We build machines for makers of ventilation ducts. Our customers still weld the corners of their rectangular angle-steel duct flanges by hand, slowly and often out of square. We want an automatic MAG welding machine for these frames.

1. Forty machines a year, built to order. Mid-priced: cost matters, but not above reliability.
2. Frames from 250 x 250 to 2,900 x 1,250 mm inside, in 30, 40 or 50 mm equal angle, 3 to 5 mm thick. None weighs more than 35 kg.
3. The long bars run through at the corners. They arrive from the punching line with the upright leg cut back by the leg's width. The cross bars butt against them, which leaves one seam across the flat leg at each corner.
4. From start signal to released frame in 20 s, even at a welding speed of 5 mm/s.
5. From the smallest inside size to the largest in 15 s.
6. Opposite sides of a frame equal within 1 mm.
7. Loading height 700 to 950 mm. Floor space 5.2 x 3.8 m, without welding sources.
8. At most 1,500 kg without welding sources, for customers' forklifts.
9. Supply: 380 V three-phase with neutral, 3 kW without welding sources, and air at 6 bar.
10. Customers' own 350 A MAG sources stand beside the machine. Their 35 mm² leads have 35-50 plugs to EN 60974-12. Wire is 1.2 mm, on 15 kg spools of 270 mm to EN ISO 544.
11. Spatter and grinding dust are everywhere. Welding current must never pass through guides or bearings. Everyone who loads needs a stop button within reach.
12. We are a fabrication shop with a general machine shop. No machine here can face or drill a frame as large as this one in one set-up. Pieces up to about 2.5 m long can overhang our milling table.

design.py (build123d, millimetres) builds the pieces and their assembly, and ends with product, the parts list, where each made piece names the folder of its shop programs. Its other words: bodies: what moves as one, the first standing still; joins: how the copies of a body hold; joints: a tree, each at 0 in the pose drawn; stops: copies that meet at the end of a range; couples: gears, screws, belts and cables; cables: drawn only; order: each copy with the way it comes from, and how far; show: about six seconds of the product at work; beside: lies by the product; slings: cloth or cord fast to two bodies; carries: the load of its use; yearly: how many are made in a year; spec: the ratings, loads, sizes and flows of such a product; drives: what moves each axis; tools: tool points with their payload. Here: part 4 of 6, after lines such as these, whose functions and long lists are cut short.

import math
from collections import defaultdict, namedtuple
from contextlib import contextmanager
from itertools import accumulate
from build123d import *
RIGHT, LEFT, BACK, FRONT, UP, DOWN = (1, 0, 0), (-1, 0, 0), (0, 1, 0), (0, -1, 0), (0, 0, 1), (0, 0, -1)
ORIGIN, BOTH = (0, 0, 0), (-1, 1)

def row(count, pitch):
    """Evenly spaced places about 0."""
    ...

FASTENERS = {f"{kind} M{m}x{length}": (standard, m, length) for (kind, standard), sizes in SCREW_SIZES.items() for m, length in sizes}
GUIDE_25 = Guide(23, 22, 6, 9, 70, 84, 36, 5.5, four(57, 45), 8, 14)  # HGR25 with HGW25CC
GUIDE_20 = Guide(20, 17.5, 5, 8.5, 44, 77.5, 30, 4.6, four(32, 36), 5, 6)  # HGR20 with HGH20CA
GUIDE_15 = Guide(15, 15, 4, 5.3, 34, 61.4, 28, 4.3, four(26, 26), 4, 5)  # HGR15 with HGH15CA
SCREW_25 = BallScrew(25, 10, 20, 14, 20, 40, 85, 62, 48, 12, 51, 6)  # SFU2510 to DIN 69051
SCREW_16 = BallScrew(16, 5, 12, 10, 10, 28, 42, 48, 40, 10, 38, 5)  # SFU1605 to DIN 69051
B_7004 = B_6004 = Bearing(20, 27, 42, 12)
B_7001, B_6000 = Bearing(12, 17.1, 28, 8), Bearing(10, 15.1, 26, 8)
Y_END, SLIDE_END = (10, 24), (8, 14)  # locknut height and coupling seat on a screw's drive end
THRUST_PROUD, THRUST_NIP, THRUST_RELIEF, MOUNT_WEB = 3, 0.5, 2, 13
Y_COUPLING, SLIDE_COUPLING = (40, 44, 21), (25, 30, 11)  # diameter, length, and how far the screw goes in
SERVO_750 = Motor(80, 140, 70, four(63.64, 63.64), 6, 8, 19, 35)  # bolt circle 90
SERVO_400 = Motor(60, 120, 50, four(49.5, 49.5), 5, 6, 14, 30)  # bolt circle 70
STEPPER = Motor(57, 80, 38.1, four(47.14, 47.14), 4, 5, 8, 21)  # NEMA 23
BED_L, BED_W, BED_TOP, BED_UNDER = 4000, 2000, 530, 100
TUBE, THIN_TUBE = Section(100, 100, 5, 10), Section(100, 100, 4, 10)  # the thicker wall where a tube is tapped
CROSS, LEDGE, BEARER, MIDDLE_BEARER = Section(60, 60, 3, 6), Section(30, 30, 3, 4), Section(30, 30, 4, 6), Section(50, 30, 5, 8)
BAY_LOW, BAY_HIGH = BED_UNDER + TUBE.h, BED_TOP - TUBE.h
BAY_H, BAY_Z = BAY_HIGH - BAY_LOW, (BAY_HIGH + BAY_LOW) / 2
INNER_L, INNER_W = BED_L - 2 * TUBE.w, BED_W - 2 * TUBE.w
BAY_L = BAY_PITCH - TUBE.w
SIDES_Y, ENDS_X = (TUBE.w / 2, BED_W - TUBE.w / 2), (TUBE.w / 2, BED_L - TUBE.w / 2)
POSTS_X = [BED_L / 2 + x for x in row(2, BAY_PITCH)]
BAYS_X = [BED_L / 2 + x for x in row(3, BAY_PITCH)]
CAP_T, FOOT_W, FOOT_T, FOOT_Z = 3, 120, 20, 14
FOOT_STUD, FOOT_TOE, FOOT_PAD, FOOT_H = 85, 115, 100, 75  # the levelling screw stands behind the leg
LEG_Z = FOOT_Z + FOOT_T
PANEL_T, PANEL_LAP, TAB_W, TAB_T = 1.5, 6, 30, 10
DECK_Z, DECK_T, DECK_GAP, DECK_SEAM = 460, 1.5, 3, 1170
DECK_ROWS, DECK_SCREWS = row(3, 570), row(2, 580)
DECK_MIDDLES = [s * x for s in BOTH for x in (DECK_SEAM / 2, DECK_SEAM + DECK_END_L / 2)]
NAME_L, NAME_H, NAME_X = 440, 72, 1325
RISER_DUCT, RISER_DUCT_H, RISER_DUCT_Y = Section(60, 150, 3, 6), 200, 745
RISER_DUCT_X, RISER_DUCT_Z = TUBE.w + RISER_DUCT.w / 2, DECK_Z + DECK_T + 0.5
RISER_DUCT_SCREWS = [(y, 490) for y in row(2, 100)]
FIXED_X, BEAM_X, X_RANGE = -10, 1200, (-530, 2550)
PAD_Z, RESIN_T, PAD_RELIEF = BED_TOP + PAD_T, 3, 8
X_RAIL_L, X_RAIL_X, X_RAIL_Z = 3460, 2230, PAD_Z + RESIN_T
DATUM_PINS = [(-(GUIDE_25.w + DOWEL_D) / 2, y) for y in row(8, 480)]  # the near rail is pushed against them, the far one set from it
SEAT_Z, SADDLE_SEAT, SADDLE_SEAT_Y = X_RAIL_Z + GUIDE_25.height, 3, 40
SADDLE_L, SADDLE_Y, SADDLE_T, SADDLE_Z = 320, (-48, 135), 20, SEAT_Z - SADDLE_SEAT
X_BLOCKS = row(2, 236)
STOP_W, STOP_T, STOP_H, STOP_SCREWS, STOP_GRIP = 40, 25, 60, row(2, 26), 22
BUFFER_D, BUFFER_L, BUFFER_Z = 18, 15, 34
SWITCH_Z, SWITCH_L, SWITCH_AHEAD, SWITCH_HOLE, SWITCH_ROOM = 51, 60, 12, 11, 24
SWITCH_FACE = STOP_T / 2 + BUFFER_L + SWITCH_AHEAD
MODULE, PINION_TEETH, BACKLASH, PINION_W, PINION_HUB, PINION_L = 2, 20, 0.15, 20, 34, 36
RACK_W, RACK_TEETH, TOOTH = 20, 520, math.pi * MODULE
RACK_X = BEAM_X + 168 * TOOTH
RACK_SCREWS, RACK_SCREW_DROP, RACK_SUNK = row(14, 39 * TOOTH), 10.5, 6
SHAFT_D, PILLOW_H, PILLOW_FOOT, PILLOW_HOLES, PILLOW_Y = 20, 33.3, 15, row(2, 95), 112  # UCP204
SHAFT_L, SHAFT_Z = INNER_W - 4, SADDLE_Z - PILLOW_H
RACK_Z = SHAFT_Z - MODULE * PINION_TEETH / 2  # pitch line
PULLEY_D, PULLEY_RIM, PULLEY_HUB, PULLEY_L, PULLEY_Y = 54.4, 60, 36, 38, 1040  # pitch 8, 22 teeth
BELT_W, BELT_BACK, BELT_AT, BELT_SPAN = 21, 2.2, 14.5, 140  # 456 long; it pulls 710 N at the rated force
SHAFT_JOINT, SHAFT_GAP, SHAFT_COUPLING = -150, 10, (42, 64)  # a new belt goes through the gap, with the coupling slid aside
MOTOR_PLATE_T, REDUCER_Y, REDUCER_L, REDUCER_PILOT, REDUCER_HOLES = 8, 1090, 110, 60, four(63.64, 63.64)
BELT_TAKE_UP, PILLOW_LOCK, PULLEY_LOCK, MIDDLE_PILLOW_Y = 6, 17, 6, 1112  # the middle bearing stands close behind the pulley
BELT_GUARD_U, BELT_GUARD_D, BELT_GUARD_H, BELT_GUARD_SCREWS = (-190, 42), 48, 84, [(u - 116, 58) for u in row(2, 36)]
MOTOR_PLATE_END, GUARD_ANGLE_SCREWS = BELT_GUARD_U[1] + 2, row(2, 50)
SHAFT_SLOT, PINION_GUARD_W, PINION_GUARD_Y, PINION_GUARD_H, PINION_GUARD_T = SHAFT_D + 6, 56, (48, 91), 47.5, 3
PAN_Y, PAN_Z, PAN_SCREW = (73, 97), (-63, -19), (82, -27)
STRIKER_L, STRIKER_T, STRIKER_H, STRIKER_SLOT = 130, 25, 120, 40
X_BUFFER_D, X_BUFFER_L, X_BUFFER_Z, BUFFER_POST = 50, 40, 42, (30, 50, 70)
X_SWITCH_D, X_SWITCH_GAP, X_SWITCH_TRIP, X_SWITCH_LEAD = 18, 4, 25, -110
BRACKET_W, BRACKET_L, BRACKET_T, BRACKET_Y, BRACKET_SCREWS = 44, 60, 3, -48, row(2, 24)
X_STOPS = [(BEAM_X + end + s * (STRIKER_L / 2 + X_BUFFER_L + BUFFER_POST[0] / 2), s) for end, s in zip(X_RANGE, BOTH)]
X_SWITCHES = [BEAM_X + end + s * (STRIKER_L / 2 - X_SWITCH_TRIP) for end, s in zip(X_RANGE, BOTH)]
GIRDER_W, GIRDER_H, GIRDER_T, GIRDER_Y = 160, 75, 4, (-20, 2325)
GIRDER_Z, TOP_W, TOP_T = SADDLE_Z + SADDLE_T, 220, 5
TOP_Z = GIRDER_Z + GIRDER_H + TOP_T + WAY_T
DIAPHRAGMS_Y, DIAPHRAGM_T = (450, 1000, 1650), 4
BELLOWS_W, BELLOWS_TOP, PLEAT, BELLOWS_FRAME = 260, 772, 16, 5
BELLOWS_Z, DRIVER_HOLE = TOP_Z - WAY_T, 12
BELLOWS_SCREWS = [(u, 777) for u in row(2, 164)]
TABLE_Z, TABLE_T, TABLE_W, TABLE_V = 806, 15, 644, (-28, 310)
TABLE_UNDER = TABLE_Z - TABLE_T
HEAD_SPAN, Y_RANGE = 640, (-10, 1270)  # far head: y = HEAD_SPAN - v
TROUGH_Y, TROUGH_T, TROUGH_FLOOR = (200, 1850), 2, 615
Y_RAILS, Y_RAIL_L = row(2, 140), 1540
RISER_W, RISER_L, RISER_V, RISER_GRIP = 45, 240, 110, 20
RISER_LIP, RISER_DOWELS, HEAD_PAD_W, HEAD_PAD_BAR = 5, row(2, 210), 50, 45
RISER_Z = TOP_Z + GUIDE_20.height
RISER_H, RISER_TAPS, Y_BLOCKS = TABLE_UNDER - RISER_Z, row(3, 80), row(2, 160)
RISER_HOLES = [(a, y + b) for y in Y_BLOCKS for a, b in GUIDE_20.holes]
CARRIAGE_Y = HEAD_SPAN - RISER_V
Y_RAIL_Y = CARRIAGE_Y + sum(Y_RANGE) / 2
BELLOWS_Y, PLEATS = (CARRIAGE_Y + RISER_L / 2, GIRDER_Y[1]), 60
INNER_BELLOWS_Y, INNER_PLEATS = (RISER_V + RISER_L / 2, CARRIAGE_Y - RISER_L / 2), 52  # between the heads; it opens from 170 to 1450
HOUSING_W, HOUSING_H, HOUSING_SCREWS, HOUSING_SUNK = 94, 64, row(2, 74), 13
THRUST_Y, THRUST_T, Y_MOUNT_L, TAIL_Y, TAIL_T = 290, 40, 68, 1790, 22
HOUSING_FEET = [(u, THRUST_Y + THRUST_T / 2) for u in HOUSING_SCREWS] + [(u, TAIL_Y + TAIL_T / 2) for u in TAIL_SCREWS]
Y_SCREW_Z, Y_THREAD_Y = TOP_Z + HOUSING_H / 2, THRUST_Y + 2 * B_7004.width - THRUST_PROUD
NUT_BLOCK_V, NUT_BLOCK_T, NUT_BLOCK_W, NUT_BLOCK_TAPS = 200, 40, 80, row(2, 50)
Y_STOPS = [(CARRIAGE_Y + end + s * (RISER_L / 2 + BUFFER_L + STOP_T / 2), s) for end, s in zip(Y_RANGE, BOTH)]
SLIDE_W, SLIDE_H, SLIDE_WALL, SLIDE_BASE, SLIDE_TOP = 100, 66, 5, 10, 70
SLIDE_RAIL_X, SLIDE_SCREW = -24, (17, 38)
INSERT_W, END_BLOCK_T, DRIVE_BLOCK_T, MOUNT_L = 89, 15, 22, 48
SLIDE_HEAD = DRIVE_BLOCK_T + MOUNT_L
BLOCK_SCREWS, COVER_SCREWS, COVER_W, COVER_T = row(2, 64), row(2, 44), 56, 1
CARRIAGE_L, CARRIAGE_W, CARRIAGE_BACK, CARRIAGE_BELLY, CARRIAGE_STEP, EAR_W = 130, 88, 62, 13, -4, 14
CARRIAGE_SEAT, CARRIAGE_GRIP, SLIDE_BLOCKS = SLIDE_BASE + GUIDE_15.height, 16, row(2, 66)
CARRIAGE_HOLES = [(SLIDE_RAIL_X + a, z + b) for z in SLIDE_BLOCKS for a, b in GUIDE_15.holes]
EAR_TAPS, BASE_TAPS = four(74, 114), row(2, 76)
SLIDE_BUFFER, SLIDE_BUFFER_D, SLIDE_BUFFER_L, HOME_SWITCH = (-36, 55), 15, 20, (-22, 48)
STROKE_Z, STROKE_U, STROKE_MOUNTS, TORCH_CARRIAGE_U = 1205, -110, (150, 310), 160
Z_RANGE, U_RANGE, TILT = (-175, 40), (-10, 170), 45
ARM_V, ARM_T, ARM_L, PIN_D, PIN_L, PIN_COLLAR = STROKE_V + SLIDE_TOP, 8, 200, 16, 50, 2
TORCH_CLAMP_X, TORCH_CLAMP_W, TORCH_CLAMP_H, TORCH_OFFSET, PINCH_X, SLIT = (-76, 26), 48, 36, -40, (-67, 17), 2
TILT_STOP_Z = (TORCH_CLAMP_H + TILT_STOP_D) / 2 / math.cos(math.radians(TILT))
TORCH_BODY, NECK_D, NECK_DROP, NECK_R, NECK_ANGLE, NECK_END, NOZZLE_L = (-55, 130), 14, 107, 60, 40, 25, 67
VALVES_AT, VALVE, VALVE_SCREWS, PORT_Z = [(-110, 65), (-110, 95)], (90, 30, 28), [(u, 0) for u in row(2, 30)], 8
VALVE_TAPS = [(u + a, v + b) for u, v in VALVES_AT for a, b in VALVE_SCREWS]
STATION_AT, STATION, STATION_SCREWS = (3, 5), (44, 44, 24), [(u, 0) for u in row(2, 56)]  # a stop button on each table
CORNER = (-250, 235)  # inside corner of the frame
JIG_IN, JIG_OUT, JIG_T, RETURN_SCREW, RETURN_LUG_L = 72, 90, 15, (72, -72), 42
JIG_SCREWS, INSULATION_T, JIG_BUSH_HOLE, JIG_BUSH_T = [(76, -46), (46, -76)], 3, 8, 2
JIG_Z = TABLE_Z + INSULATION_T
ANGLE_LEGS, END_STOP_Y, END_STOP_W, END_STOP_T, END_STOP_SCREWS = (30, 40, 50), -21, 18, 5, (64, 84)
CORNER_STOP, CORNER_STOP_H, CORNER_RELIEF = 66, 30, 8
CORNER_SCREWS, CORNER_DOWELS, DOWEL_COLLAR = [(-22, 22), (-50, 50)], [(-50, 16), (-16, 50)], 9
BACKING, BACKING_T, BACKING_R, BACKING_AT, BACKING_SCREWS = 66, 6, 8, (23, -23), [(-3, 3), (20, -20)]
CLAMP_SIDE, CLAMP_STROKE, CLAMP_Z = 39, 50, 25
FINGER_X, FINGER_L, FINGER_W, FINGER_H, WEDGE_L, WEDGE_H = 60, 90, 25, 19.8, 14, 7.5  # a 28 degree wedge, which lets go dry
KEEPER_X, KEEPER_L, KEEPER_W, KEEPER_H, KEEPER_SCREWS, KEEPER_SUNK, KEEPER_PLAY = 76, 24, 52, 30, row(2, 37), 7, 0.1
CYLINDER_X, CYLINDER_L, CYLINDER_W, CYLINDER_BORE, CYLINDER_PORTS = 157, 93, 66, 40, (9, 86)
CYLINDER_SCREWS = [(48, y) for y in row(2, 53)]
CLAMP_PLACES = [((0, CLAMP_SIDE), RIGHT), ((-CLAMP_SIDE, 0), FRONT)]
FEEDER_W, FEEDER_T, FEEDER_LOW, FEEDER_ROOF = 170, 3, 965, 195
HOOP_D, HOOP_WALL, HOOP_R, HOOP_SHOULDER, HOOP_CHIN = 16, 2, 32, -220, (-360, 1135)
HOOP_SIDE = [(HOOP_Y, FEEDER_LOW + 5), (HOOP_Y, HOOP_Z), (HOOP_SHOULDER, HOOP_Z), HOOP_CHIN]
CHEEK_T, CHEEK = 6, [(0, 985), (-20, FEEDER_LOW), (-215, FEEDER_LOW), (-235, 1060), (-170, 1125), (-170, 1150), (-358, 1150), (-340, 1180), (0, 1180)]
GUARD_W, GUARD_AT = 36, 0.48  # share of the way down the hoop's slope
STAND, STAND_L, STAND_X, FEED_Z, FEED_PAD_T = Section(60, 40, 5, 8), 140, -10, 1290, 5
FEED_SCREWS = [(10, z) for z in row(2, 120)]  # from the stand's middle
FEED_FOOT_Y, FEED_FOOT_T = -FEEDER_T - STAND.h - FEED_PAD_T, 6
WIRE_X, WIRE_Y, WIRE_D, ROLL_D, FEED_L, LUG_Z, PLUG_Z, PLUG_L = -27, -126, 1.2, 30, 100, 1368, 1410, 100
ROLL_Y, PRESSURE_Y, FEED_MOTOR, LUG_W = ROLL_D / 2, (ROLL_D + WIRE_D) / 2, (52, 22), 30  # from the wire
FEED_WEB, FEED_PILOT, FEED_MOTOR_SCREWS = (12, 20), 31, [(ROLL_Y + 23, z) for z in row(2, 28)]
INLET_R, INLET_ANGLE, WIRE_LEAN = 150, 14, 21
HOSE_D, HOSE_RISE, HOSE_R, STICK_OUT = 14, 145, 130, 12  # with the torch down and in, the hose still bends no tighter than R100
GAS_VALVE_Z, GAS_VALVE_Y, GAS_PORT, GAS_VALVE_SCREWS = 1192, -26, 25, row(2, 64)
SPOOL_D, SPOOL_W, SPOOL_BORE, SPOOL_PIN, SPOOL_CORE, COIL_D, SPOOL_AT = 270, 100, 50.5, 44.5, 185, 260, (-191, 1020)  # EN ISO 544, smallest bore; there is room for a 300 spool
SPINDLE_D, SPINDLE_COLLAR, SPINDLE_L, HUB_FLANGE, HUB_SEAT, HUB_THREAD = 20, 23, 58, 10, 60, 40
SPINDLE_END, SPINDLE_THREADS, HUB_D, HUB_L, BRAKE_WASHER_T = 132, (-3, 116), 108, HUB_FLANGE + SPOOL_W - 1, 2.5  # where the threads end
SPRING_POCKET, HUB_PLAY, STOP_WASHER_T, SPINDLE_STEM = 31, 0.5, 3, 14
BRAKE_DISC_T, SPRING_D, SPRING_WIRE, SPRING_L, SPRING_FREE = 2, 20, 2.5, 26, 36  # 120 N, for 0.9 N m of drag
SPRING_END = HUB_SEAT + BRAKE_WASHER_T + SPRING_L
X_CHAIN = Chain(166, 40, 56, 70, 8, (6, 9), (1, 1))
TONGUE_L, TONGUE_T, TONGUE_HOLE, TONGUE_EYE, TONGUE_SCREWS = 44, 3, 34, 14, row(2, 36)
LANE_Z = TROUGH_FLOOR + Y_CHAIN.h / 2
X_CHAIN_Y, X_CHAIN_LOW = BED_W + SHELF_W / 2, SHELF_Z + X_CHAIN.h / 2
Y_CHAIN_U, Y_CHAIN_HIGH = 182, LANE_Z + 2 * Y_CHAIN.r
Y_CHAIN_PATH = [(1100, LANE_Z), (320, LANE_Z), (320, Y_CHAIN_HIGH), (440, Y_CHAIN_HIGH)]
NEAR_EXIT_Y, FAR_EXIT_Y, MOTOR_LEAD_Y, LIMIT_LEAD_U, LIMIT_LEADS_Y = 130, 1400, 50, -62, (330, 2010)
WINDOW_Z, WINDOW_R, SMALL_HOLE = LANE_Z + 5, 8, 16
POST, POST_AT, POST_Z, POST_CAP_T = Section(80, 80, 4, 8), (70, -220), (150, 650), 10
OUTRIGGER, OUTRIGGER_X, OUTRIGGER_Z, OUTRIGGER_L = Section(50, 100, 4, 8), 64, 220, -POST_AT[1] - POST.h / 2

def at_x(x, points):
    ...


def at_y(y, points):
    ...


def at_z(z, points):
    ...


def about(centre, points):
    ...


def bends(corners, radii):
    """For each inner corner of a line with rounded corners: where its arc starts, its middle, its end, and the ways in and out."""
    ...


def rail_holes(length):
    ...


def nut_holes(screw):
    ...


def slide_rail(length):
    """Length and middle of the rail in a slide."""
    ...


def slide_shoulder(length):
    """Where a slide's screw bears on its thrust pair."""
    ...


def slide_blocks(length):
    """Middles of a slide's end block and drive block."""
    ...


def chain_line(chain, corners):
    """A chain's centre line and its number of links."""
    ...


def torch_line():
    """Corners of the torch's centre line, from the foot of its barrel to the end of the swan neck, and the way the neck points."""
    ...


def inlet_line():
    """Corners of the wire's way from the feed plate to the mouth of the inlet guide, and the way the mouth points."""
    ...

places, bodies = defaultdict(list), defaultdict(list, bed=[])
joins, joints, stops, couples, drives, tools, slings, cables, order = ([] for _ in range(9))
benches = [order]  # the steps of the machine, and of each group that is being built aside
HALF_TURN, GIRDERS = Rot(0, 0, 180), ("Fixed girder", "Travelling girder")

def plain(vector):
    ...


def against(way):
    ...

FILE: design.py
class Site:
    """A frame on a body. On a left-handed site (hand = -1) x is reversed, so that one layout serves both beams and all four heads."""

    def __init__(self, body, frame=Location(), hand=1):
        self.body, self.frame, self.hand = body, frame, hand

    def own(self, v):
        x, y, z = v
        return Vector(self.hand * x, y, z)

    def point(self, p):
        return (self.frame * Location(self.own(p))).position

    def way(self, d):
        return self.point(d) - self.point(ORIGIN)

    def place(self, at, z=UP, x=None):
        x = x or (BACK if abs(z[0]) == 1 else RIGHT)
        return self.frame * Plane(self.own(at), x_dir=self.own(x) * self.hand, z_dir=self.own(z)).location

    def on(self, body):
        return Site(body, self.frame, self.hand)

    def sub(self, at, z=UP, x=None):
        """A right-handed site for a unit that is the same on both hands."""
        return Site(self.body, self.place(at, z, x))

    def lay(self, piece, spots=ORIGIN, z=UP, x=None, turn_over=Location()):
        """Places copies with their axes along z and x. turn_over: how a lopsided piece is turned to serve the left hand."""
        names = []
        for spot in spots if isinstance(spots, list) else [spots]:
            places[piece].append(self.place(spot, z, x) * (turn_over if self.hand < 0 else Location()))
            names.append(f"{piece}-{len(places[piece])}")
        bodies[self.body] += names
        return names if isinstance(spots, list) else names[0]

    def step(self, names, come=UP, travel=120, then=None):
        """then: a second move outward, where the first ends among other pieces."""
        way = {"path": [plain(self.way(come) * travel), plain(self.way(then))]} if then else {"from": plain(self.way(come)), "travel": travel}
        benches[-1].append({"put": names if isinstance(names, list) else [names], **way})
        return names

    def put(self, piece, spots=ORIGIN, z=UP, x=None, come=UP, travel=120, turn_over=Location()):
        return self.step(self.lay(piece, spots, z, x, turn_over), come, travel)

    def screw(self, piece, spots, out=UP, then=None):
        """Fasteners whose heads look toward out."""
        return self.step(self.lay(piece, spots, out), out, FASTENERS[piece][-1] + 8 if piece in FASTENERS else 30, then)

    @contextmanager
    def aside(self, name, come=UP, travel=200):
        """What is put inside the block is built on a bench, and then comes as one."""
        benches.append([])
        yield
        steps = benches.pop()
        benches[-1].append({"group": name, "steps": steps})
        self.step("@" + name, come, travel)

    def joint(self, name, kind, at, axis, **more):
        """A joint on this site's body. The body that it moves has the joint's name."""
        joints.append({"name": name, "type": kind, "on": self.body, "moves": name, "at": plain(self.point(at)), "axis": plain(self.way(axis)), **more})
        return self.on(name)


def join(kind, first, *others):
    joins.extend([first, other, kind] for other in others)


def stop(joint, at, first, second):
    stops.append({"joint": joint, "at": at, "between": [first, second]})


def drive(joint, stator, rotor, rated, peak, speed, **more):
    drives.append({"joint": joint, "by": [stator, rotor], "rated": rated, "peak": peak, "speed": speed, **more})


def via(site, *points, r=0):
    """Corners of a cable's way on one body; r is a chain's bend radius."""
    return [(site.body, site.point(p), r) for p in points]


def lead(d, finish, corners):
    """A cable or hose through corners, each rounded to a little over three diameters."""
    on, points, radii = zip(*corners)
    through = [(on[0], points[0], (points[1] - points[0]).normalized())]
    for body, (start, _, end, way_in, way_out) in zip(on[1:], bends(points, [r or 3.3 * d for r in radii[1:]])):
        through += [(body, start, way_in), (body, end, way_out)]
    through.append((on[-1], points[-1], (points[-1] - points[-2]).normalized()))
    kept = [p for p, after in zip(through, through[1:]) if (p[1] - after[1]).length > 2] + through[-1:]
    cables.append({"d": d, "finish": finish, "through": [[body, plain(p), plain(way)] for body, p, way in [through[0], *kept[1:]]]})


def weld_bed(bed):
    low, high = BED_UNDER + TUBE.h / 2, BED_TOP - TUBE.h / 2
    middle_x, middle_y, leg_z = BED_L / 2, BED_W / 2, (BAY_HIGH + LEG_Z) / 2
    bottom = bed.put("Bottom rail", [(middle_x, y, low) for y in SIDES_Y], z=RIGHT)
    for member in bed.put("Cross member", [(x, middle_y, low) for x in (*POSTS_X, middle_x)], z=FRONT):
        join("weld", member, *bottom)
    legs = [[bed.put("Leg", (x, y, leg_z), x=LEFT if min(x, y) > TUBE.w else RIGHT, travel=300) for x in ENDS_X] for y in SIDES_Y]
    uprights, tops = [], []
    for y, rail, pair, name in zip(SIDES_Y, bottom, legs, ("Near top rail", "Far top rail")):
        posts = bed.put("Bay post", [(x, y, BAY_Z) for x in POSTS_X])
        stub = bed.put("Stub leg", (middle_x, y, (BED_UNDER + LEG_Z) / 2), come=DOWN)
        feet = [(x, y) for x in (*ENDS_X, middle_x)]
        for foot, leg in zip(bed.put("Foot plate", at_z(FOOT_Z, feet), x=RIGHT if y < middle_y else LEFT, come=DOWN), [*pair, stub]):
            join("weld", foot, leg)
        tops.append(bed.put(name, (middle_x, y, high), z=RIGHT))
        caps = [bed.put("Rail cap", (middle_x + s * (BED_L / 2 - CAP_T), y, high), z=(s, 0, 0), come=(s, 0, 0)) for s in BOTH]
        join("weld", rail, *pair, *posts, stub)
        join("weld", tops[-1], *pair, *posts, *caps, bed.put("Rail pad", (X_RAIL_X, y, PAD_Z), x=FRONT),
             bed.put("Beam seat", (FIXED_X, y, SEAT_Z), x=LEFT))
        uprights.append([pair[0], *posts, pair[1]])
    for k, names in enumerate((("Lower cabinet rail", "Upper cabinet rail"), ("End rail", "End rail"))):
        join("weld", bed.put(names[0], (ENDS_X[k], middle_y, low), z=FRONT, travel=450), legs[0][k], legs[1][k])
        end_rail = bed.put(names[1], (ENDS_X[k], middle_y, high), z=FRONT)
        join("weld", end_rail, *tops)
    crossers = bed.put("Cross member", [(x, middle_y, DECK_Z - BEARER.h - CROSS.h / 2) for x in POSTS_X], z=FRONT, travel=200)
    for k, member in enumerate(crossers, 1):
        join("weld", member, uprights[0][k], uprights[1][k])
    for name, rows in (("Deck bearer", DECK_ROWS[::2]), ("Middle bearer", [0]), ("Deck ledge", row(2, INNER_W - 2 * BEARER.w))):
        for bearer in bed.put(name, [(middle_x, middle_y + y, DECK_Z - BEARER.h / 2) for y in rows], z=RIGHT):
            join("weld", bearer, *crossers, "Upper cabinet rail-1", end_rail)
    join("weld", "Middle bearer-1", *bed.put("Buffer post", [(x, middle_y, DECK_Z) for x, _ in X_STOPS]))
    for y, out, posts in zip((0, BED_W), (FRONT, BACK), uprights):
        tabs = bed.put("Panel tab", [(x + side, y, BAY_Z) for x in BAYS_X for side in row(2, BAY_L - TAB_W)], z=out, come=out)
        for k, tab in enumerate(tabs, 1):
            join("weld", tab, posts[k // 2])
    for tab, pair in zip(bed.put("Panel tab", [(BED_L, middle_y + y, BAY_Z) for y in row(2, INNER_W - TAB_W)], z=RIGHT, come=RIGHT), legs):
        join("weld", tab, pair[1])
    outrigger = bed.put("Outrigger", (OUTRIGGER_X, -OUTRIGGER_L / 2, OUTRIGGER_Z), z=FRONT, come=FRONT)
    post = bed.put("Panel post", (*POST_AT, sum(POST_Z) / 2), come=FRONT)
    join("weld", outrigger, legs[0][0], post)
    join("weld", post, bed.put("Post cap", (*POST_AT, POST_Z[1])))


def fit_stop(site, at, toward, switch):
    """A stop block with its buffer, and with a limit switch that trips before it. Gives the buffer."""
    here = site.sub(at, x=(toward[1], -toward[0], 0))
    here.put("Stop block")
    here.screw("Cap screw M5x30", [(x, 0, STOP_GRIP) for x in STOP_SCREWS])
    if switch:
        here.put("Proximity switch", (0, SWITCH_FACE, SWITCH_Z), z=BACK, come=BACK, travel=SWITCH_L)
        here.screw("Switch nut", (0, STOP_T / 2, SWITCH_Z), BACK)
    return here.screw("Buffer", (0, STOP_T / 2, BUFFER_Z), BACK)


def fit_length_switch(bed, x):
    here, z = bed.sub((x, BED_W / 2 + BRACKET_Y, DECK_Z + DECK_T)), X_BUFFER_Z - DECK_T
    with here.aside(f"limit switch at {x:.0f}"):
        here.put("Switch bracket")
        here.put("Limit switch", (0, -BRACKET_Y - STRIKER_T / 2 - X_SWITCH_GAP, z), z=BACK, come=FRONT, travel=SWITCH_L)
        for y, out in ((0, FRONT), (BRACKET_T, BACK)):
            here.put("Limit switch nut", (0, y, z), z=out, come=out, travel=SWITCH_L)
    here.screw("Button screw M5x10", [(step, -BRACKET_Y, BRACKET_T) for step in BRACKET_SCREWS])


def fit_bush(site, host, at, out, piece="Cable bush 24", travel=10):
    join("press", site.put(piece, at, z=out, come=out, travel=travel), host)


def fit_clinch(site, host, spots, out):
    """Self-clinching nuts, their bodies toward out."""
    join("press", host, *site.put("Clinch nut", spots, z=out, come=out, travel=10))


def fit_edge_guards(beam, n):
    """Bushes and edge strips where leads pass a beam's walls."""
    girder, wall = f"{GIRDERS[n - 1]}-1", GIRDER_W / 2
    fit_bush(beam, f"Top plate-{n}", (0, MOTOR_LEAD_Y, BELLOWS_Z), UP)
    for y in LIMIT_LEADS_Y:
        fit_bush(beam, f"Top plate-{n}", (LIMIT_LEAD_U, y, BELLOWS_Z), UP, "Cable bush 16")
    windows = [("Head", (wall, y, WINDOW_Z), RIGHT) for y in (NEAR_EXIT_Y, FAR_EXIT_Y)]
    if n == 1:
        fit_bush(beam, girder, (-wall, RISER_DUCT_Y, LANE_Z), LEFT)
        windows += [("Floor", (0, X_CHAIN_Y, GIRDER_Z), DOWN)]
    else:
        windows += [("Chain", (wall, X_CHAIN_Y, WINDOW_Z), RIGHT), ("Motor", (-wall, FAR_EXIT_Y, WINDOW_Z), LEFT)]
    for name, at, out in windows:
        join("press", beam.step(beam.lay(f"{name} edge strip", at, out, BACK), out, 62, (0, 0, 250) if name == "Head" else None), girder)


def fit_bed(bed, gantry):
    with bed.aside("bed frame"):
        weld_bed(bed)
    for y, s in zip(SIDES_Y, (1, -1)):
        feet = [(x, y + s * FOOT_STUD) for x in (*ENDS_X, BED_L / 2)]
        bed.put("Levelling foot", at_z(0, feet), come=DOWN, travel=FOOT_H)
        bed.step(bed.lay("Nut M20", at_z(LEG_Z, feet)), UP, FOOT_H - LEG_Z + 2, (120, 0, 0))
    for k, bedding in enumerate(bed.lay("Rail bedding", [(X_RAIL_X, y, PAD_Z) for y in SIDES_Y], x=FRONT), 1):
        benches[-1].append({"put": [bedding], "in_place": "poured"})
        join("glue", bedding, f"Rail pad-{k}")
    join("press", "Rail pad-1", *bed.put("Dowel 6x16", [(X_RAIL_X + along, SIDES_Y[0] - side, BED_TOP) for side, along in DATUM_PINS]))
    for name, x in zip(("Middle deck", "Left deck", "Middle deck", "Right deck"), DECK_MIDDLES):
        bed.put(name, (BED_L / 2 + x, BED_W / 2, DECK_Z))
    bed.screw("Button screw M4x8", [(BED_L / 2 + x + step, BED_W / 2 + y, DECK_Z + DECK_T) for x in DECK_MIDDLES for step in DECK_SCREWS for y in DECK_ROWS])
    join("glue", bed.put("Name plate", (NAME_X, 0, BED_TOP - TUBE.h / 2), z=FRONT, come=FRONT), "Near top rail-1")
    fit_bush(bed, "Left deck-1", (RISER_DUCT_X, RISER_DUCT_Y, DECK_Z + DECK_T), UP)
    with bed.aside("riser duct"):
        duct = bed.put("Riser duct", (RISER_DUCT_X, RISER_DUCT_Y, RISER_DUCT_Z + RISER_DUCT_H / 2))
        join("weld", duct, bed.put("Riser duct cap", (RISER_DUCT_X, RISER_DUCT_Y, RISER_DUCT_Z + RISER_DUCT_H)))
    fit_bush(bed, duct, (TUBE.w, RISER_DUCT_Y, LANE_Z), LEFT)
    for deck, x in zip(("Left deck-1", "Right deck-1"), X_SWITCHES):
        fit_bush(bed, deck, (x, BED_W / 2 + X_SWITCH_LEAD, DECK_Z + DECK_T), UP, "Cable bush 12")
    bed.put("Button screw M5x10", at_x(TUBE.w + RISER_DUCT.wall, about((RISER_DUCT_Y, 0), RISER_DUCT_SCREWS)), z=RIGHT, come=RIGHT, travel=80)
    bed.put("Length rail", [(X_RAIL_X, y, X_RAIL_Z) for y in SIDES_Y], x=FRONT)
    bed.screw("Cap screw M6x25", [(X_RAIL_X + x, y, X_RAIL_Z + GUIDE_25.h - GUIDE_25.sunk) for y in SIDES_Y for x in rail_holes(X_RAIL_L)])
    for u in X_BLOCKS:
        gantry.put("Length block", [(BEAM_X + u, y, X_RAIL_Z) for y in SIDES_Y], x=FRONT, come=RIGHT, travel=3000)
    for y, s in ((TUBE.w, 1), (BED_W - TUBE.w, -1)):
        bed.put("Rack", (RACK_X, y, RACK_Z), x=(s, 0, 0))
        bed.screw("Cap screw M5x20", [(RACK_X + x, y + s * (RACK_W - RACK_SUNK), RACK_Z - RACK_SCREW_DROP) for x in RACK_SCREWS], (0, s, 0), (0, 0, 200))
    buffers = [bed.screw("Length buffer", (x - s * BUFFER_POST[0] / 2, BED_W / 2, DECK_Z + X_BUFFER_Z), (-s, 0, 0), (0, 0, 120)) for x, s in X_STOPS]
    for x in X_SWITCHES:
        fit_length_switch(bed, x)
    return buffers


def weld_beam(beam, n):
    girder = beam.put(GIRDERS[n - 1])
    join("weld", girder, *beam.put("Diaphragm", [(0, y, GIRDER_Z + GIRDER_T) for y in DIAPHRAGMS_Y], z=FRONT))
    top = beam.put("Top plate", (0, 0, BELLOWS_Z))
    saddles = [beam.put("Saddle", (0, y, SADDLE_Z), x=x, come=DOWN) for y, x in zip(SIDES_Y, (RIGHT, LEFT))]
    end_plate = beam.put("Beam end plate", (0, GIRDER_Y[1], 0), come=BACK)
    join("weld", top, end_plate, *beam.put("Head pad", [(u, RISER_V, RISER_Z) for u in Y_RAILS]))
    for u, s in zip(Y_RAILS, BOTH):
        join("weld", top, beam.put("Way pad", (u, Y_RAIL_Y, TOP_Z), x=(s * beam.hand, 0, 0)))
    join("weld", top, beam.put("Thrust pad", (0, THRUST_Y + THRUST_T / 2, TOP_Z)), beam.put("Tail pad", (0, TAIL_Y + TAIL_T / 2, TOP_Z)))
    trough = beam.put("Trough", (0, sum(TROUGH_Y) / 2, 0), come=RIGHT, turn_over=HALF_TURN)
    for y, s in zip(TROUGH_Y, BOTH):
        join("weld", trough, beam.put("Trough end", (0, y + s * TROUGH_T / 2, 0), come=RIGHT, travel=300, turn_over=HALF_TURN))
    join("weld", girder, top, *saddles, end_plate, trough)
    if n == 2:
        for saddle, y, x in zip(saddles, SIDES_Y, (RIGHT, LEFT)):
            join("weld", saddle, beam.put("Pinion guard", (0, y, SADDLE_Z), x=x, come=DOWN))
        join("weld", girder, beam.put("Pillow pad", (0, MIDDLE_PILLOW_Y, SADDLE_Z), come=DOWN),
             beam.put("Striker", (0, BED_W / 2, GIRDER_Z), come=DOWN),
             beam.put("Motor plate", (0, REDUCER_Y, SHAFT_Z), z=FRONT, come=LEFT),
             beam.put("Chain bracket", (GIRDER_W / 2, X_CHAIN_Y, LANE_Z - X_CHAIN.h / 2), come=RIGHT))
    fit_clinch(beam, trough, [(Y_CHAIN_U + u, Y_CHAIN_PATH[0][0] + TONGUE_HOLE, TROUGH_FLOOR - TROUGH_T) for u in TONGUE_SCREWS], DOWN)


def fit_pulley(shaft, piece):
    """On a site whose z runs along a 20 shaft, with the key toward +x."""
    shaft.put("Key", (0, 0, PULLEY_L / 2), come=RIGHT, travel=10)
    pulley = shaft.put(piece, come=DOWN, travel=240)
    shaft.screw("Set screw M5x8", (0, SHAFT_D / 2 + 8, PULLEY_LOCK), BACK)
    return pulley


def fit_length_drive(beam):
    """Servo, 10:1 reducer, 1:1 belt, cross shaft and two pinions: 12.57 mm a motor turn."""
    shaft = beam.joint("cross shaft", "hinge", (0, BED_W / 2, SHAFT_Z), BACK)
    output = beam.joint("reducer shaft", "hinge", (-BELT_SPAN, REDUCER_Y, SHAFT_Z), BACK)
    rotor = beam.joint("length rotor", "hinge", (-BELT_SPAN, REDUCER_Y + REDUCER_L, SHAFT_Z), BACK)
    pillows = (MIDDLE_PILLOW_Y, SIDES_Y[0] + PILLOW_Y, SIDES_Y[1] - PILLOW_Y)

    def fit_pillow(y, lock, come, travel=120):
        beam.step([beam.lay("Pillow block", (0, y, SHAFT_Z), lock, UP), shaft.lay("Pillow ring", (0, y, SHAFT_Z), lock, UP)], come, travel)
        shaft.screw("Set screw M5x5", (0, y + lock[1] * PILLOW_LOCK, SHAFT_Z - SHAFT_D / 2 - 5), DOWN)

    with beam.aside("cross shaft", DOWN):
        middle = shaft.sub((0, BED_W / 2, SHAFT_Z), BACK, UP)
        far = middle.put("Far cross shaft")
        fit_pillow(pillows[0], BACK, FRONT, 320)
        driven = fit_pulley(shaft.sub((0, PULLEY_Y, SHAFT_Z), BACK, UP), "Pulley")
        coupling = middle.put("Shaft coupling", (0, 0, SHAFT_JOINT - SHAFT_COUPLING[1] / 2), come=DOWN)
        join("clamp", coupling, far, middle.put("Near cross shaft", come=DOWN))  # drawn tight once the beam stands square
        fit_pillow(pillows[1], BACK, FRONT)
        fit_pillow(pillows[2], FRONT, BACK)
        for s in BOTH:
            end = shaft.sub((0, BED_W / 2 + s * SHAFT_L / 2, SHAFT_Z), (0, -s, 0), UP)
            end.put("Key", (0, 0, PINION_L / 2), come=RIGHT, travel=10)
            end.put("Pinion", come=DOWN)
            end.screw("Set screw M5x8", (0, SHAFT_D / 2 + 8, (PINION_W + PINION_L) / 2), BACK)
    feet = [(u, y) for u in PILLOW_HOLES for y in pillows]
    beam.screw("Washer M10", at_z(SADDLE_Z - PILLOW_FOOT, feet), DOWN)
    beam.screw("Cap screw M10x30", at_z(SADDLE_Z - PILLOW_FOOT - 2, feet), DOWN)
    for y, x in zip(SIDES_Y, (RIGHT, LEFT)):
        under = beam.sub((0, y, SADDLE_Z), x=x)
        under.put("Pinion pan", come=DOWN)
        for s in BOTH:
            under.screw("Button screw M4x6", (s * (PINION_GUARD_W / 2 + PINION_GUARD_T + PANEL_T), *PAN_SCREW), (s, 0, 0))
    gear = beam.sub((-BELT_SPAN, REDUCER_Y, SHAFT_Z), BACK, UP)
    fast, slow = gear.on(rotor.body), gear.on(output.body)
    unit = gear.step([gear.lay("Reducer case"), slow.lay("Reducer output"), fast.lay("Reducer input")])
    gear.screw("Button screw M6x20", at_z(-MOTOR_PLATE_T, REDUCER_HOLES), DOWN)
    driving = fit_pulley(slow.sub((0, 0, PULLEY_Y - REDUCER_Y)), "Plain pulley")  # without flanges, so that the belt slides on
    motor = gear.step([gear.lay("Length stator", (0, 0, REDUCER_L), DOWN), fast.lay("Length rotor", (0, 0, REDUCER_L), DOWN)])
    gear.step(gear.lay("Cap screw M6x20", at_z(REDUCER_L + SERVO_750.flange_t, SERVO_750.holes)), UP, SERVO_750.length + 30, (0, -150, 0))
    join("clamp", unit[2], motor[1])
    belt = beam.lay("Toothed belt", (-BELT_SPAN / 2, PULLEY_Y + BELT_AT, SHAFT_Z), BACK)
    benches[-1].append({"put": [belt], "in_place": "threaded"})  # the endless belt is slipped through the gap between the shafts
    guard = beam.sub((0, REDUCER_Y - MOTOR_PLATE_T, SHAFT_Z))
    with guard.aside("belt guard", LEFT, 260):
        join("weld", guard.put("Belt guard"), guard.put("Belt guard end", (BELT_GUARD_U[0], -(BELT_GUARD_D + PANEL_T) / 2, 0), z=LEFT, come=LEFT))
    guard.screw("Button screw M5x10", at_y(-PANEL_T, BELT_GUARD_SCREWS), FRONT, (-150, 0, 0))
    guard.put("Belt guard angle", come=DOWN)
    guard.screw("Button screw M4x10", [(MOTOR_PLATE_END + CAP_T, MOTOR_PLATE_T / 2, z) for z in GUARD_ANGLE_SCREWS], RIGHT)
    couples.append({"follows": "cross shaft", "drive": "length", "ratio": 360 / (PINION_TEETH * TOOTH), "between": ["Pinion-1", "Rack-1"]})
    couples.append({"follows": "reducer shaft", "drive": "cross shaft", "between": [driving, driven], "belt": belt})
    couples.append({"follows": "length rotor", "drive": "reducer shaft", "ratio": 10, "between": [unit[2], unit[1]], "unit": True})
    drive("length", *motor, 1000, 3000, 250)


def fit_screw_drive(site, name, axis, kit, length):
    """The ball screw of a slide with its bearings, housings and motor. Its thread starts at the site's origin and runs along +z.
    kit names the pieces; its "nut", "thrust", "mount" and "tail" put the made parts round it. Gives the motor."""
    screw, thrust, (locknut, end_l), (_, _, grip) = kit["screw"], kit["bearing"], kit["end"], kit["coupling"]
    spindle = site.joint(f"{name} screw", "hinge", ORIGIN, axis)
    size, pair = screw.d, 2 * thrust.width
    shaft = spindle.put(kit["shaft"])
    nut = kit["nut"]()
    tail = site.step([spindle.lay(f"Tail inner ring {size}", (0, 0, length)), site.lay(f"Tail outer ring {size}", (0, 0, length))])
    join("press", shaft, tail[0])
    kit["tail"]()
    kit["thrust"]()
    for z in (-thrust.width, -pair):
        rings = site.step([spindle.lay(f"Thrust inner ring {size}", (0, 0, z)), site.lay(f"Thrust outer ring {size}", (0, 0, z))], DOWN)
        join("press", shaft, rings[0])
    spindle.put(f"Bearing nut {size}", (0, 0, -pair), z=DOWN, come=DOWN)
    kit["mount"]()
    coupling = spindle.put(f"Coupling {size}", (0, 0, grip - pair - locknut - end_l), z=DOWN, come=DOWN)
    flange = (0, 0, THRUST_PROUD - pair - kit["mount_l"])
    motor = site.step([site.lay(kit["stator"], flange, x=kit["socket"]), spindle.lay(kit["rotor"], flange)], DOWN)
    site.screw(kit["screws"], at_z(flange[2] - kit["motor"].flange_t, kit["motor"].holes), DOWN)
    join("clamp", coupling, shaft, motor[1])
    couples.append({"follows": spindle.body, "drive": name, "ratio": -360 / screw.lead, "between": [shaft, nut], "unit": True})
    return motor


def fit_width_axis(beam, n):
    """Rails, stops and ball screw of a beam, and the risers of both heads. Gives the far head's carriage."""
    carriage = beam.joint(f"width {n}", "slide", (0, CARRIAGE_Y, RISER_Z), BACK, range=list(Y_RANGE))
    beam.put("Width rail", [(u, Y_RAIL_Y, TOP_Z) for u in Y_RAILS])
    beam.screw("Cap screw M5x16", [(u, Y_RAIL_Y + y, TOP_Z + GUIDE_20.h - GUIDE_20.sunk) for u in Y_RAILS for y in rail_holes(Y_RAIL_L)])
    for y in Y_BLOCKS:
        carriage.step(carriage.lay("Width block", [(u, CARRIAGE_Y + y, TOP_Z) for u in Y_RAILS]), BACK, Y_RAIL_L, (0, 0, 150))
    buffers = [[fit_stop(beam, (u, y, TOP_Z), (0, -s, 0), u < 0) for u in Y_RAILS][0] for y, s in Y_STOPS]
    axis = beam.sub((0, Y_THREAD_Y, Y_SCREW_Z), BACK, LEFT)

    def fit_nut():
        face = axis.on(carriage.body).sub((0, 0, HEAD_SPAN - NUT_BLOCK_V - NUT_BLOCK_T / 2 - Y_THREAD_Y))
        nut = face.put("Width nut", travel=1450)
        face.put("Nut block", travel=1450)
        face.screw("Cap screw M6x25", at_z(-SCREW_25.flange_t, nut_holes(SCREW_25)), DOWN)
        return nut

    with beam.aside(f"width screw {n}"):
        motor = fit_screw_drive(axis, carriage.body, UP, dict(
            screw=SCREW_25, bearing=B_7004, end=Y_END, coupling=Y_COUPLING, motor=SERVO_400, mount_l=Y_MOUNT_L, socket=RIGHT,
            shaft="Width screw", stator="Width stator", rotor="Width rotor", screws="Cap screw M5x90", nut=fit_nut,
            tail=lambda: axis.put("Tail housing", (0, 0, TAIL_Y - Y_THREAD_Y)),
            thrust=lambda: axis.put("Thrust housing", (0, 0, THRUST_Y - Y_THREAD_Y), come=DOWN),
            mount=lambda: axis.put("Servo mount", (0, 0, THRUST_Y - Y_MOUNT_L - Y_THREAD_Y), come=DOWN)), TAIL_Y - Y_THREAD_Y)
    beam.screw("Cap screw M8x60", at_z(TOP_Z + HOUSING_H - HOUSING_SUNK, HOUSING_FEET))
    drive(carriage.body, *motor, 700, 2100, 250)
    for site, y in ((beam, RISER_V), (carriage, CARRIAGE_Y)):
        risers = site.step([site.lay("Riser", (u, y, RISER_Z), x=(s * site.hand, 0, 0)) for u, s in zip(Y_RAILS, BOTH)], BACK, 6, (0, 0, 120))
        join("press", risers[1], *site.put("Dowel 6x20", [(Y_RAILS[1], y + v, TABLE_UNDER - 10) for v in RISER_DOWELS]))
        site.screw("Cap screw M5x25", [(u + a, y + b, RISER_Z + RISER_GRIP) for u in Y_RAILS for a, b in RISER_HOLES])
    for end, buffer in zip(Y_RANGE, buffers):
        stop(carriage.body, end, risers[0], buffer)
    for piece, (start, end), first, last in (("Bellows", BELLOWS_Y, carriage, beam), ("Inner bellows", INNER_BELLOWS_Y, beam, carriage)):
        slings.append([beam.put(piece, (0, start, 0)), beam.body, carriage.body])
        first.screw("Button screw M5x12", at_y(start + BELLOWS_FRAME, BELLOWS_SCREWS), BACK)
        last.screw("Button screw M5x12", at_y(end - BELLOWS_FRAME, BELLOWS_SCREWS), FRONT)
    return carriage


def fit_slide(site, name, kind, length, at, travel, axis, socket):
    """A lift or stroke slide with its carriage at z = at. socket: the side (+1 or -1 in x) that the motor's socket faces."""
    carriage = site.joint(name, "slide", (SLIDE_RAIL_X, CARRIAGE_SEAT, at), axis, range=list(travel))
    (rail_l, rail_z), head = slide_rail(length), length - SLIDE_HEAD
    site.put(f"{kind} body", come=BACK)
    site.put(f"{kind} rail", (SLIDE_RAIL_X, SLIDE_BASE, rail_z), z=BACK, come=BACK)
    site.screw("Cap screw M4x16", [(SLIDE_RAIL_X, SLIDE_BASE + GUIDE_15.h - GUIDE_15.sunk, rail_z + z) for z in rail_holes(rail_l)], BACK)
    for z in SLIDE_BLOCKS:
        carriage.put("Slide block", (SLIDE_RAIL_X, SLIDE_BASE, at + z), z=BACK, travel=length)
    ends = []

    def fit_nut():
        face = at + CARRIAGE_L / 2
        nut = carriage.put("Slide nut", (*SLIDE_SCREW, face), z=DOWN, x=BACK, come=DOWN, travel=length)
        ends.append(carriage.put("Carriage", (0, 0, at), come=DOWN, travel=length))
        carriage.screw("Cap screw M5x20", at_z(face + SCREW_16.flange_t, about(SLIDE_SCREW, nut_holes(SCREW_16))))
        return nut

    def fit_tail():
        site.put("End block", come=DOWN)
        ends.append(site.screw("Slide buffer", (*SLIDE_BUFFER, END_BLOCK_T)))

    def fit_thrust():
        with site.aside(f"{name} drive block"):
            site.put("Drive block", (0, 0, head))
            ends.append(site.screw("Slide buffer", (*SLIDE_BUFFER, head), DOWN))
            site.put("Proximity switch", (*HOME_SWITCH, head - SLIDE_BUFFER_L - SWITCH_AHEAD), z=DOWN, come=DOWN, travel=SWITCH_L)
            site.put("Switch nut", (*HOME_SWITCH, head), z=DOWN, come=DOWN, travel=SWITCH_L)

    shoulder = slide_shoulder(length)
    with site.aside(f"{name} screw", BACK):
        motor = fit_screw_drive(site.sub((*SLIDE_SCREW, shoulder), DOWN), name, against(axis), dict(
            screw=SCREW_16, bearing=B_7001, end=SLIDE_END, coupling=SLIDE_COUPLING, motor=STEPPER, mount_l=MOUNT_L, socket=(0, -socket, 0),
            shaft=f"{kind} screw", stator=f"{kind} stator", rotor=f"{kind} rotor", screws="Cap screw M4x60", nut=fit_nut, tail=fit_tail,
            thrust=fit_thrust, mount=lambda: site.put("Stepper mount", (0, 0, length - MOUNT_L))), shoulder - END_BLOCK_T)
    site.screw("Sunk screw M5x20", [(x, 0, z) for x in BLOCK_SCREWS for z in slide_blocks(length)], FRONT)
    carriage.screw("Cap screw M4x20", at_y(CARRIAGE_SEAT + CARRIAGE_GRIP, about((0, at), CARRIAGE_HOLES)), BACK)
    site.put(f"{kind} cover", (0, SLIDE_H, 0), come=BACK)
    site.screw("Button screw M4x8", [(x, SLIDE_H + COVER_T, z) for x in COVER_SCREWS for z in slide_blocks(length)], BACK)
    for end, buffer in zip(travel[::axis[2]], ends[1:]):
        stop(name, end, ends[0], buffer)
    drive(name, *motor, 600, 1200, 100, brake=kind == "Lift")
    (x, y), crown = HOME_SWITCH, length + 30
    lead(3, BLACK, via(site, (x, y, head - SLIDE_BUFFER_L - SWITCH_AHEAD + SWITCH_L), (x, y, crown), (SLIDE_SCREW[0] - STEPPER.flange / 2, y, crown)))
    return carriage


def fit_insulated(site, screw, spots, z):
    """Screws into the table, each in a bush that keeps it off the fixture."""
    site.screw("Jig bush", at_z(z, spots))
    site.screw(screw, at_z(z + JIG_BUSH_T, spots))


def fit_fixture(head, n):
    """Pads, bushes and ceramic dowels insulate all that touches the work from the table. Clamp a takes the long bar, b the cross bar."""
    corner = head.sub((*CORNER, JIG_Z), x=RIGHT if head.hand > 0 else BACK)
    corner.put("Ceramic dowel", at_z(-INSULATION_T, CORNER_DOWELS))
    corner.put("Jig pad")
    corner.put("Jig plate")
    corner.put("Backing insert", (*BACKING_AT, JIG_T - BACKING_T))
    corner.screw("Sunk screw M4x12", at_z(JIG_T, about(BACKING_AT, BACKING_SCREWS)))
    corner.put("Corner stop", (0, 0, JIG_T))
    fit_insulated(corner, "Cap screw M6x60", CORNER_SCREWS, JIG_T + CORNER_STOP_H)
    fit_insulated(corner, "Cap screw M6x30", JIG_SCREWS, JIG_T)
    head.put("Return lug", (*about(CORNER, [RETURN_SCREW])[0], JIG_Z + JIG_T), turn_over=HALF_TURN)
    corner.screw("Cap screw M8x16", (*RETURN_SCREW, JIG_T + 3))
    if n <= 2:  # the fixed beam is the datum for the long bars
        head.put("End stop", (CORNER[0] + ANGLE_LEGS[0], CORNER[1] + END_STOP_Y, JIG_Z + JIG_T), turn_over=HALF_TURN)
        head.screw("Button screw M5x12", [(CORNER[0] + x, CORNER[1] + END_STOP_Y, JIG_Z + JIG_T + END_STOP_T) for x in END_STOP_SCREWS])
    for letter, (at, way) in zip("ab", CLAMP_PLACES[::-head.hand]):
        clamp = corner.sub((*at, 0), x=way)
        barrel = (CYLINDER_X, 0, CLAMP_Z)
        ram = clamp.joint(f"clamp {n}{letter}", "slide", barrel, LEFT, range=[0, CLAMP_STROKE])
        clamp.put("Cylinder pad", (CYLINDER_X, 0, 0))
        with clamp.aside(ram.body):
            unit = clamp.step([clamp.lay("Cylinder", barrel), ram.lay("Piston", barrel)])
            ram.put("Clamp finger", (FINGER_X, 0, CLAMP_Z), come=LEFT, travel=20)
        fit_insulated(clamp, "Cap screw M6x65", about((CYLINDER_X, 0), CYLINDER_SCREWS), 2 * CLAMP_Z)
        clamp.put("Finger keeper", (KEEPER_X, 0, JIG_T))
        clamp.screw("Cap screw M6x35", [(KEEPER_X, y, JIG_T + KEEPER_H - KEEPER_SUNK) for y in KEEPER_SCREWS])
        for end in (0, CLAMP_STROKE):
            stop(ram.body, end, unit[1], unit[0])
        drive(ram.body, *unit, 750, 750, 50)
    for at in VALVES_AT:
        head.put("Clamp valve", (*at, TABLE_Z))
    head.screw("Cap screw M4x30", at_z(TABLE_Z + VALVE[2] - 6, VALVE_TAPS))
    head.step([head.lay("Stop housing", (*STATION_AT, TABLE_Z)), head.lay("Stop mushroom", (*STATION_AT, TABLE_Z + STATION[2]))])
    head.screw("Button screw M4x10", at_z(TABLE_Z + 3, about(STATION_AT, STATION_SCREWS)))

def fit_feeder(feeder, n):
    tray, hoop = feeder.put("Feeder tray", come=FRONT), feeder.put("Feeder hoop", come=FRONT, travel=250)
    cheek = feeder.put("Feeder cheek", (FEEDER_W / 2, 0, 0), come=RIGHT)
    join("weld", tray, hoop, cheek, feeder.put("Feed stand", (STAND_X, -FEEDER_T - STAND.h / 2, FEED_Z), come=FRONT, travel=400))
    shoulder, chin = Vector(0, *HOOP_SIDE[2]), Vector(0, *HOOP_CHIN)
    out = (chin - shoulder).normalized().cross(Vector(RIGHT))
    at = shoulder + (chin - shoulder) * GUARD_AT + out * HOOP_D / 2
    guard = feeder.put("Feeder guard", tuple(at), z=tuple(out), come=tuple(out))
    join("weld", hoop, cheek, guard)
    join("glue", feeder.put("Rating plate", tuple(at + out * FEEDER_T), z=tuple(out), come=tuple(out)), guard)

    def fit_works():
        feeder.put("Gas valve", (0, -FEEDER_T, GAS_VALVE_Z), z=FRONT, come=FRONT, travel=400)
        feeder.screw("Cap screw M3x6", [(x, -FEEDER_T - 2, GAS_VALVE_Z) for x in GAS_VALVE_SCREWS], FRONT)
        feeder.put("Feed pad", (STAND_X, FEED_FOOT_Y, FEED_Z), come=LEFT, travel=150)
        wire = feeder.sub((WIRE_X, WIRE_Y, FEED_Z))
        roll = wire.joint(f"feed {n}", "hinge", (0, ROLL_Y, 0), LEFT)
        idler = wire.joint(f"pressure roll {n}", "hinge", (0, -PRESSURE_Y, 0), RIGHT)
        with wire.aside(f"feed unit {n}", LEFT, 170):
            wire.step([wire.lay("Feed plate"), wire.lay("Pressure arm"), idler.lay("Pressure roll", (-5, -PRESSURE_Y, 0), RIGHT)])
            motor = wire.step([wire.lay("Feed motor"), roll.lay("Feed roll", (0, ROLL_Y, 0), RIGHT)], RIGHT)
            wire.screw("Cap screw M5x16", at_x(FEED_WEB[0], FEED_MOTOR_SCREWS), LEFT)
        drive(roll.body, *motor, 1.5, 4, 1150)
        screws = about((STAND_X, FEED_Z), FEED_SCREWS)
        feeder.screw("Insulating bush", at_y(FEED_FOOT_Y - FEED_FOOT_T, screws), FRONT)
        feeder.screw("Cap screw M5x20", at_y(FEED_FOOT_Y - FEED_FOOT_T - 3, screws), FRONT)
        wire.put("Torch socket")
        wire.put("Torch plug", (0, 0, PLUG_Z - FEED_Z))
        stud = feeder.sub((FEEDER_W / 2, *SPOOL_AT), LEFT, UP)
        spool = stud.joint(f"spool {n}", "hinge", (0, 0, SPINDLE_COLLAR + SPINDLE_L / 2), UP, holds_by=[f"Spool hub-{n}", f"Brake disc-{n}"])
        stud.put("Spool spindle", travel=30)
        stud.screw("Lock nut M12", (0, 0, -CHEEK_T), DOWN)
        stud.put("Brake disc", (0, 0, SPINDLE_COLLAR))
        hub = spool.sub((0, 0, SPINDLE_COLLAR + BRAKE_DISC_T))
        with hub.aside(f"spool hub {n}", travel=120):
            join("press", hub.put("Spool hub"), hub.put("Spool pin", (SPOOL_PIN, 0, 0)))
        stem = hub.on(feeder.body)
        stem.put("Brake washer", (0, 0, HUB_SEAT))
        stem.put("Brake spring", (0, 0, HUB_SEAT + BRAKE_WASHER_T))
        stem.put("Stop washer", (0, 0, SPRING_END))
        stem.screw("Lock nut M10", (0, 0, SPRING_END + STOP_WASHER_T))
        hub.step([hub.lay("Spool", (0, 0, HUB_FLANGE)), hub.lay("Wire coil", (0, 0, HUB_FLANGE + 5))], UP, 145, (0, -300 * feeder.hand, 0))
        hub.screw("Hub cap", (0, 0, HUB_FLANGE + SPOOL_W))
        rim, (_, knee, mouth) = Vector(WIRE_X, *SPOOL_AT) + Vector(BACK).rotate(Axis.X, WIRE_LEAN) * (COIL_D + WIRE_D) / 2, inlet_line()[0]
        lead(WIRE_D, "copper", via(feeder, rim) + via(wire, mouth) + via(wire, knee, (0, 0, PLUG_Z + PLUG_L - FEED_Z), r=INLET_R))

    return fit_works


def fit_torch(carriage, n):
    pin = (TORCH_CARRIAGE_U - ARM_L, ARM_V + ARM_T, STROKE_Z)
    with carriage.aside(f"torch arm {n}", BACK, 40):
        arm = carriage.put("Torch arm", (TORCH_CARRIAGE_U, ARM_V, STROKE_Z), turn_over=Rot(0, 180, 0))
        join("weld", carriage.put("Tilt pin", pin, z=BACK, come=BACK), arm)
        peg = carriage.put("Dowel 10x16", (pin[0], ARM_V, STROKE_Z + carriage.hand * TILT_STOP_Z), z=BACK, come=BACK)
        join("press", peg, arm)
    carriage.screw("Cap screw M5x20", [(TORCH_CARRIAGE_U + u, ARM_V + ARM_T, STROKE_Z + z) for z, u in EAR_TAPS], BACK)
    pivot, barrel = (pin[0], CORNER[1], STROKE_Z), (pin[0] + TORCH_OFFSET, CORNER[1], STROKE_Z)
    tilt = carriage.joint(f"tilt {n}", "hinge", pivot, BACK, range=[-TILT, TILT], holds_by=[f"Torch clamp-{n}", f"Tilt pin-{n}"])
    with carriage.aside(f"torch {n}", BACK, 60):
        clamp = tilt.put("Torch clamp", pivot, turn_over=HALF_TURN)
        sleeve = tilt.put("Torch sleeve", (*barrel[:2], STROKE_Z + TORCH_CLAMP_H / 2), x=LEFT, turn_over=HALF_TURN)
        join("clamp", sleeve, clamp, tilt.put("Torch", barrel, come=DOWN, travel=160, turn_over=HALF_TURN))
        tilt.screw("Cap screw M6x40", (pin[0] + PINCH_X[0], CORNER[1] + tilt.hand * TORCH_CLAMP_W / 2, STROKE_Z), (0, tilt.hand, 0))
        corners, way = torch_line()
        for piece in ("Gas diffuser", "Contact tip", "Gas nozzle"):
            tilt.put(piece, tuple(Vector(barrel) + corners[-1]), z=tuple(way), x=BACK, come=tuple(way), travel=80)
    tilt.screw("Cap screw M6x35", (pin[0] + PINCH_X[1], CORNER[1], STROKE_Z + TORCH_CLAMP_H / 2))
    join("snap", carriage.put("E clip", (pin[0], pin[1] + PIN_L + 0.1, STROKE_Z), z=BACK, x=DOWN, travel=60), f"Tilt pin-{n}")
    for end in (-TILT, TILT):
        stop(tilt.body, end, clamp, peg)
    tip = Vector(barrel) + corners[-1] + way * (NOZZLE_L + 3)
    tools.append({"on": f"Contact tip-{n}", "at": plain(tilt.point(tip)), "payload_kg": 2})
    lead(WIRE_D, "copper", via(tilt, tip - way * 30, tip + way * STICK_OUT))  # inside the hose and the torch the wire is left out
    return tilt


def fit_chain(name, chain, corners, fixed, bend, moving, way=(UP, 700), **place):
    """Both lengths of a cable chain, and its cheeks between them. bend: the site that the chain's bend stays with."""
    fixed.step([site.lay(f"{name} chain {end}", **place, turn_over=Rot(0, 180, 0)) for site, end in ((fixed, "fixed"), (moving, "moving"))], *way)
    frame, (path, count) = Site(None, places[f"{name} chain fixed"][-1]), chain_line(chain, corners)
    first, last = (pin * path.length / count - s * chain.h / 2 for pin, s in zip(chain.rolls, BOTH))
    marks = [(bend, at) for at in accumulate(edge.length for edge in path.order_edges()) if first < at < last]
    for side in row(2, chain.w - chain.cheek):
        through = [[site.body, plain(frame.point(path @ (at / path.length) + (0, 0, side))), plain(frame.way(path % (at / path.length)))]
                   for site, at in [(fixed, first), *marks, (moving, last)]]
        cables.append({"d": 2 * chain.cheek, "finish": "black plastic", "through": through})
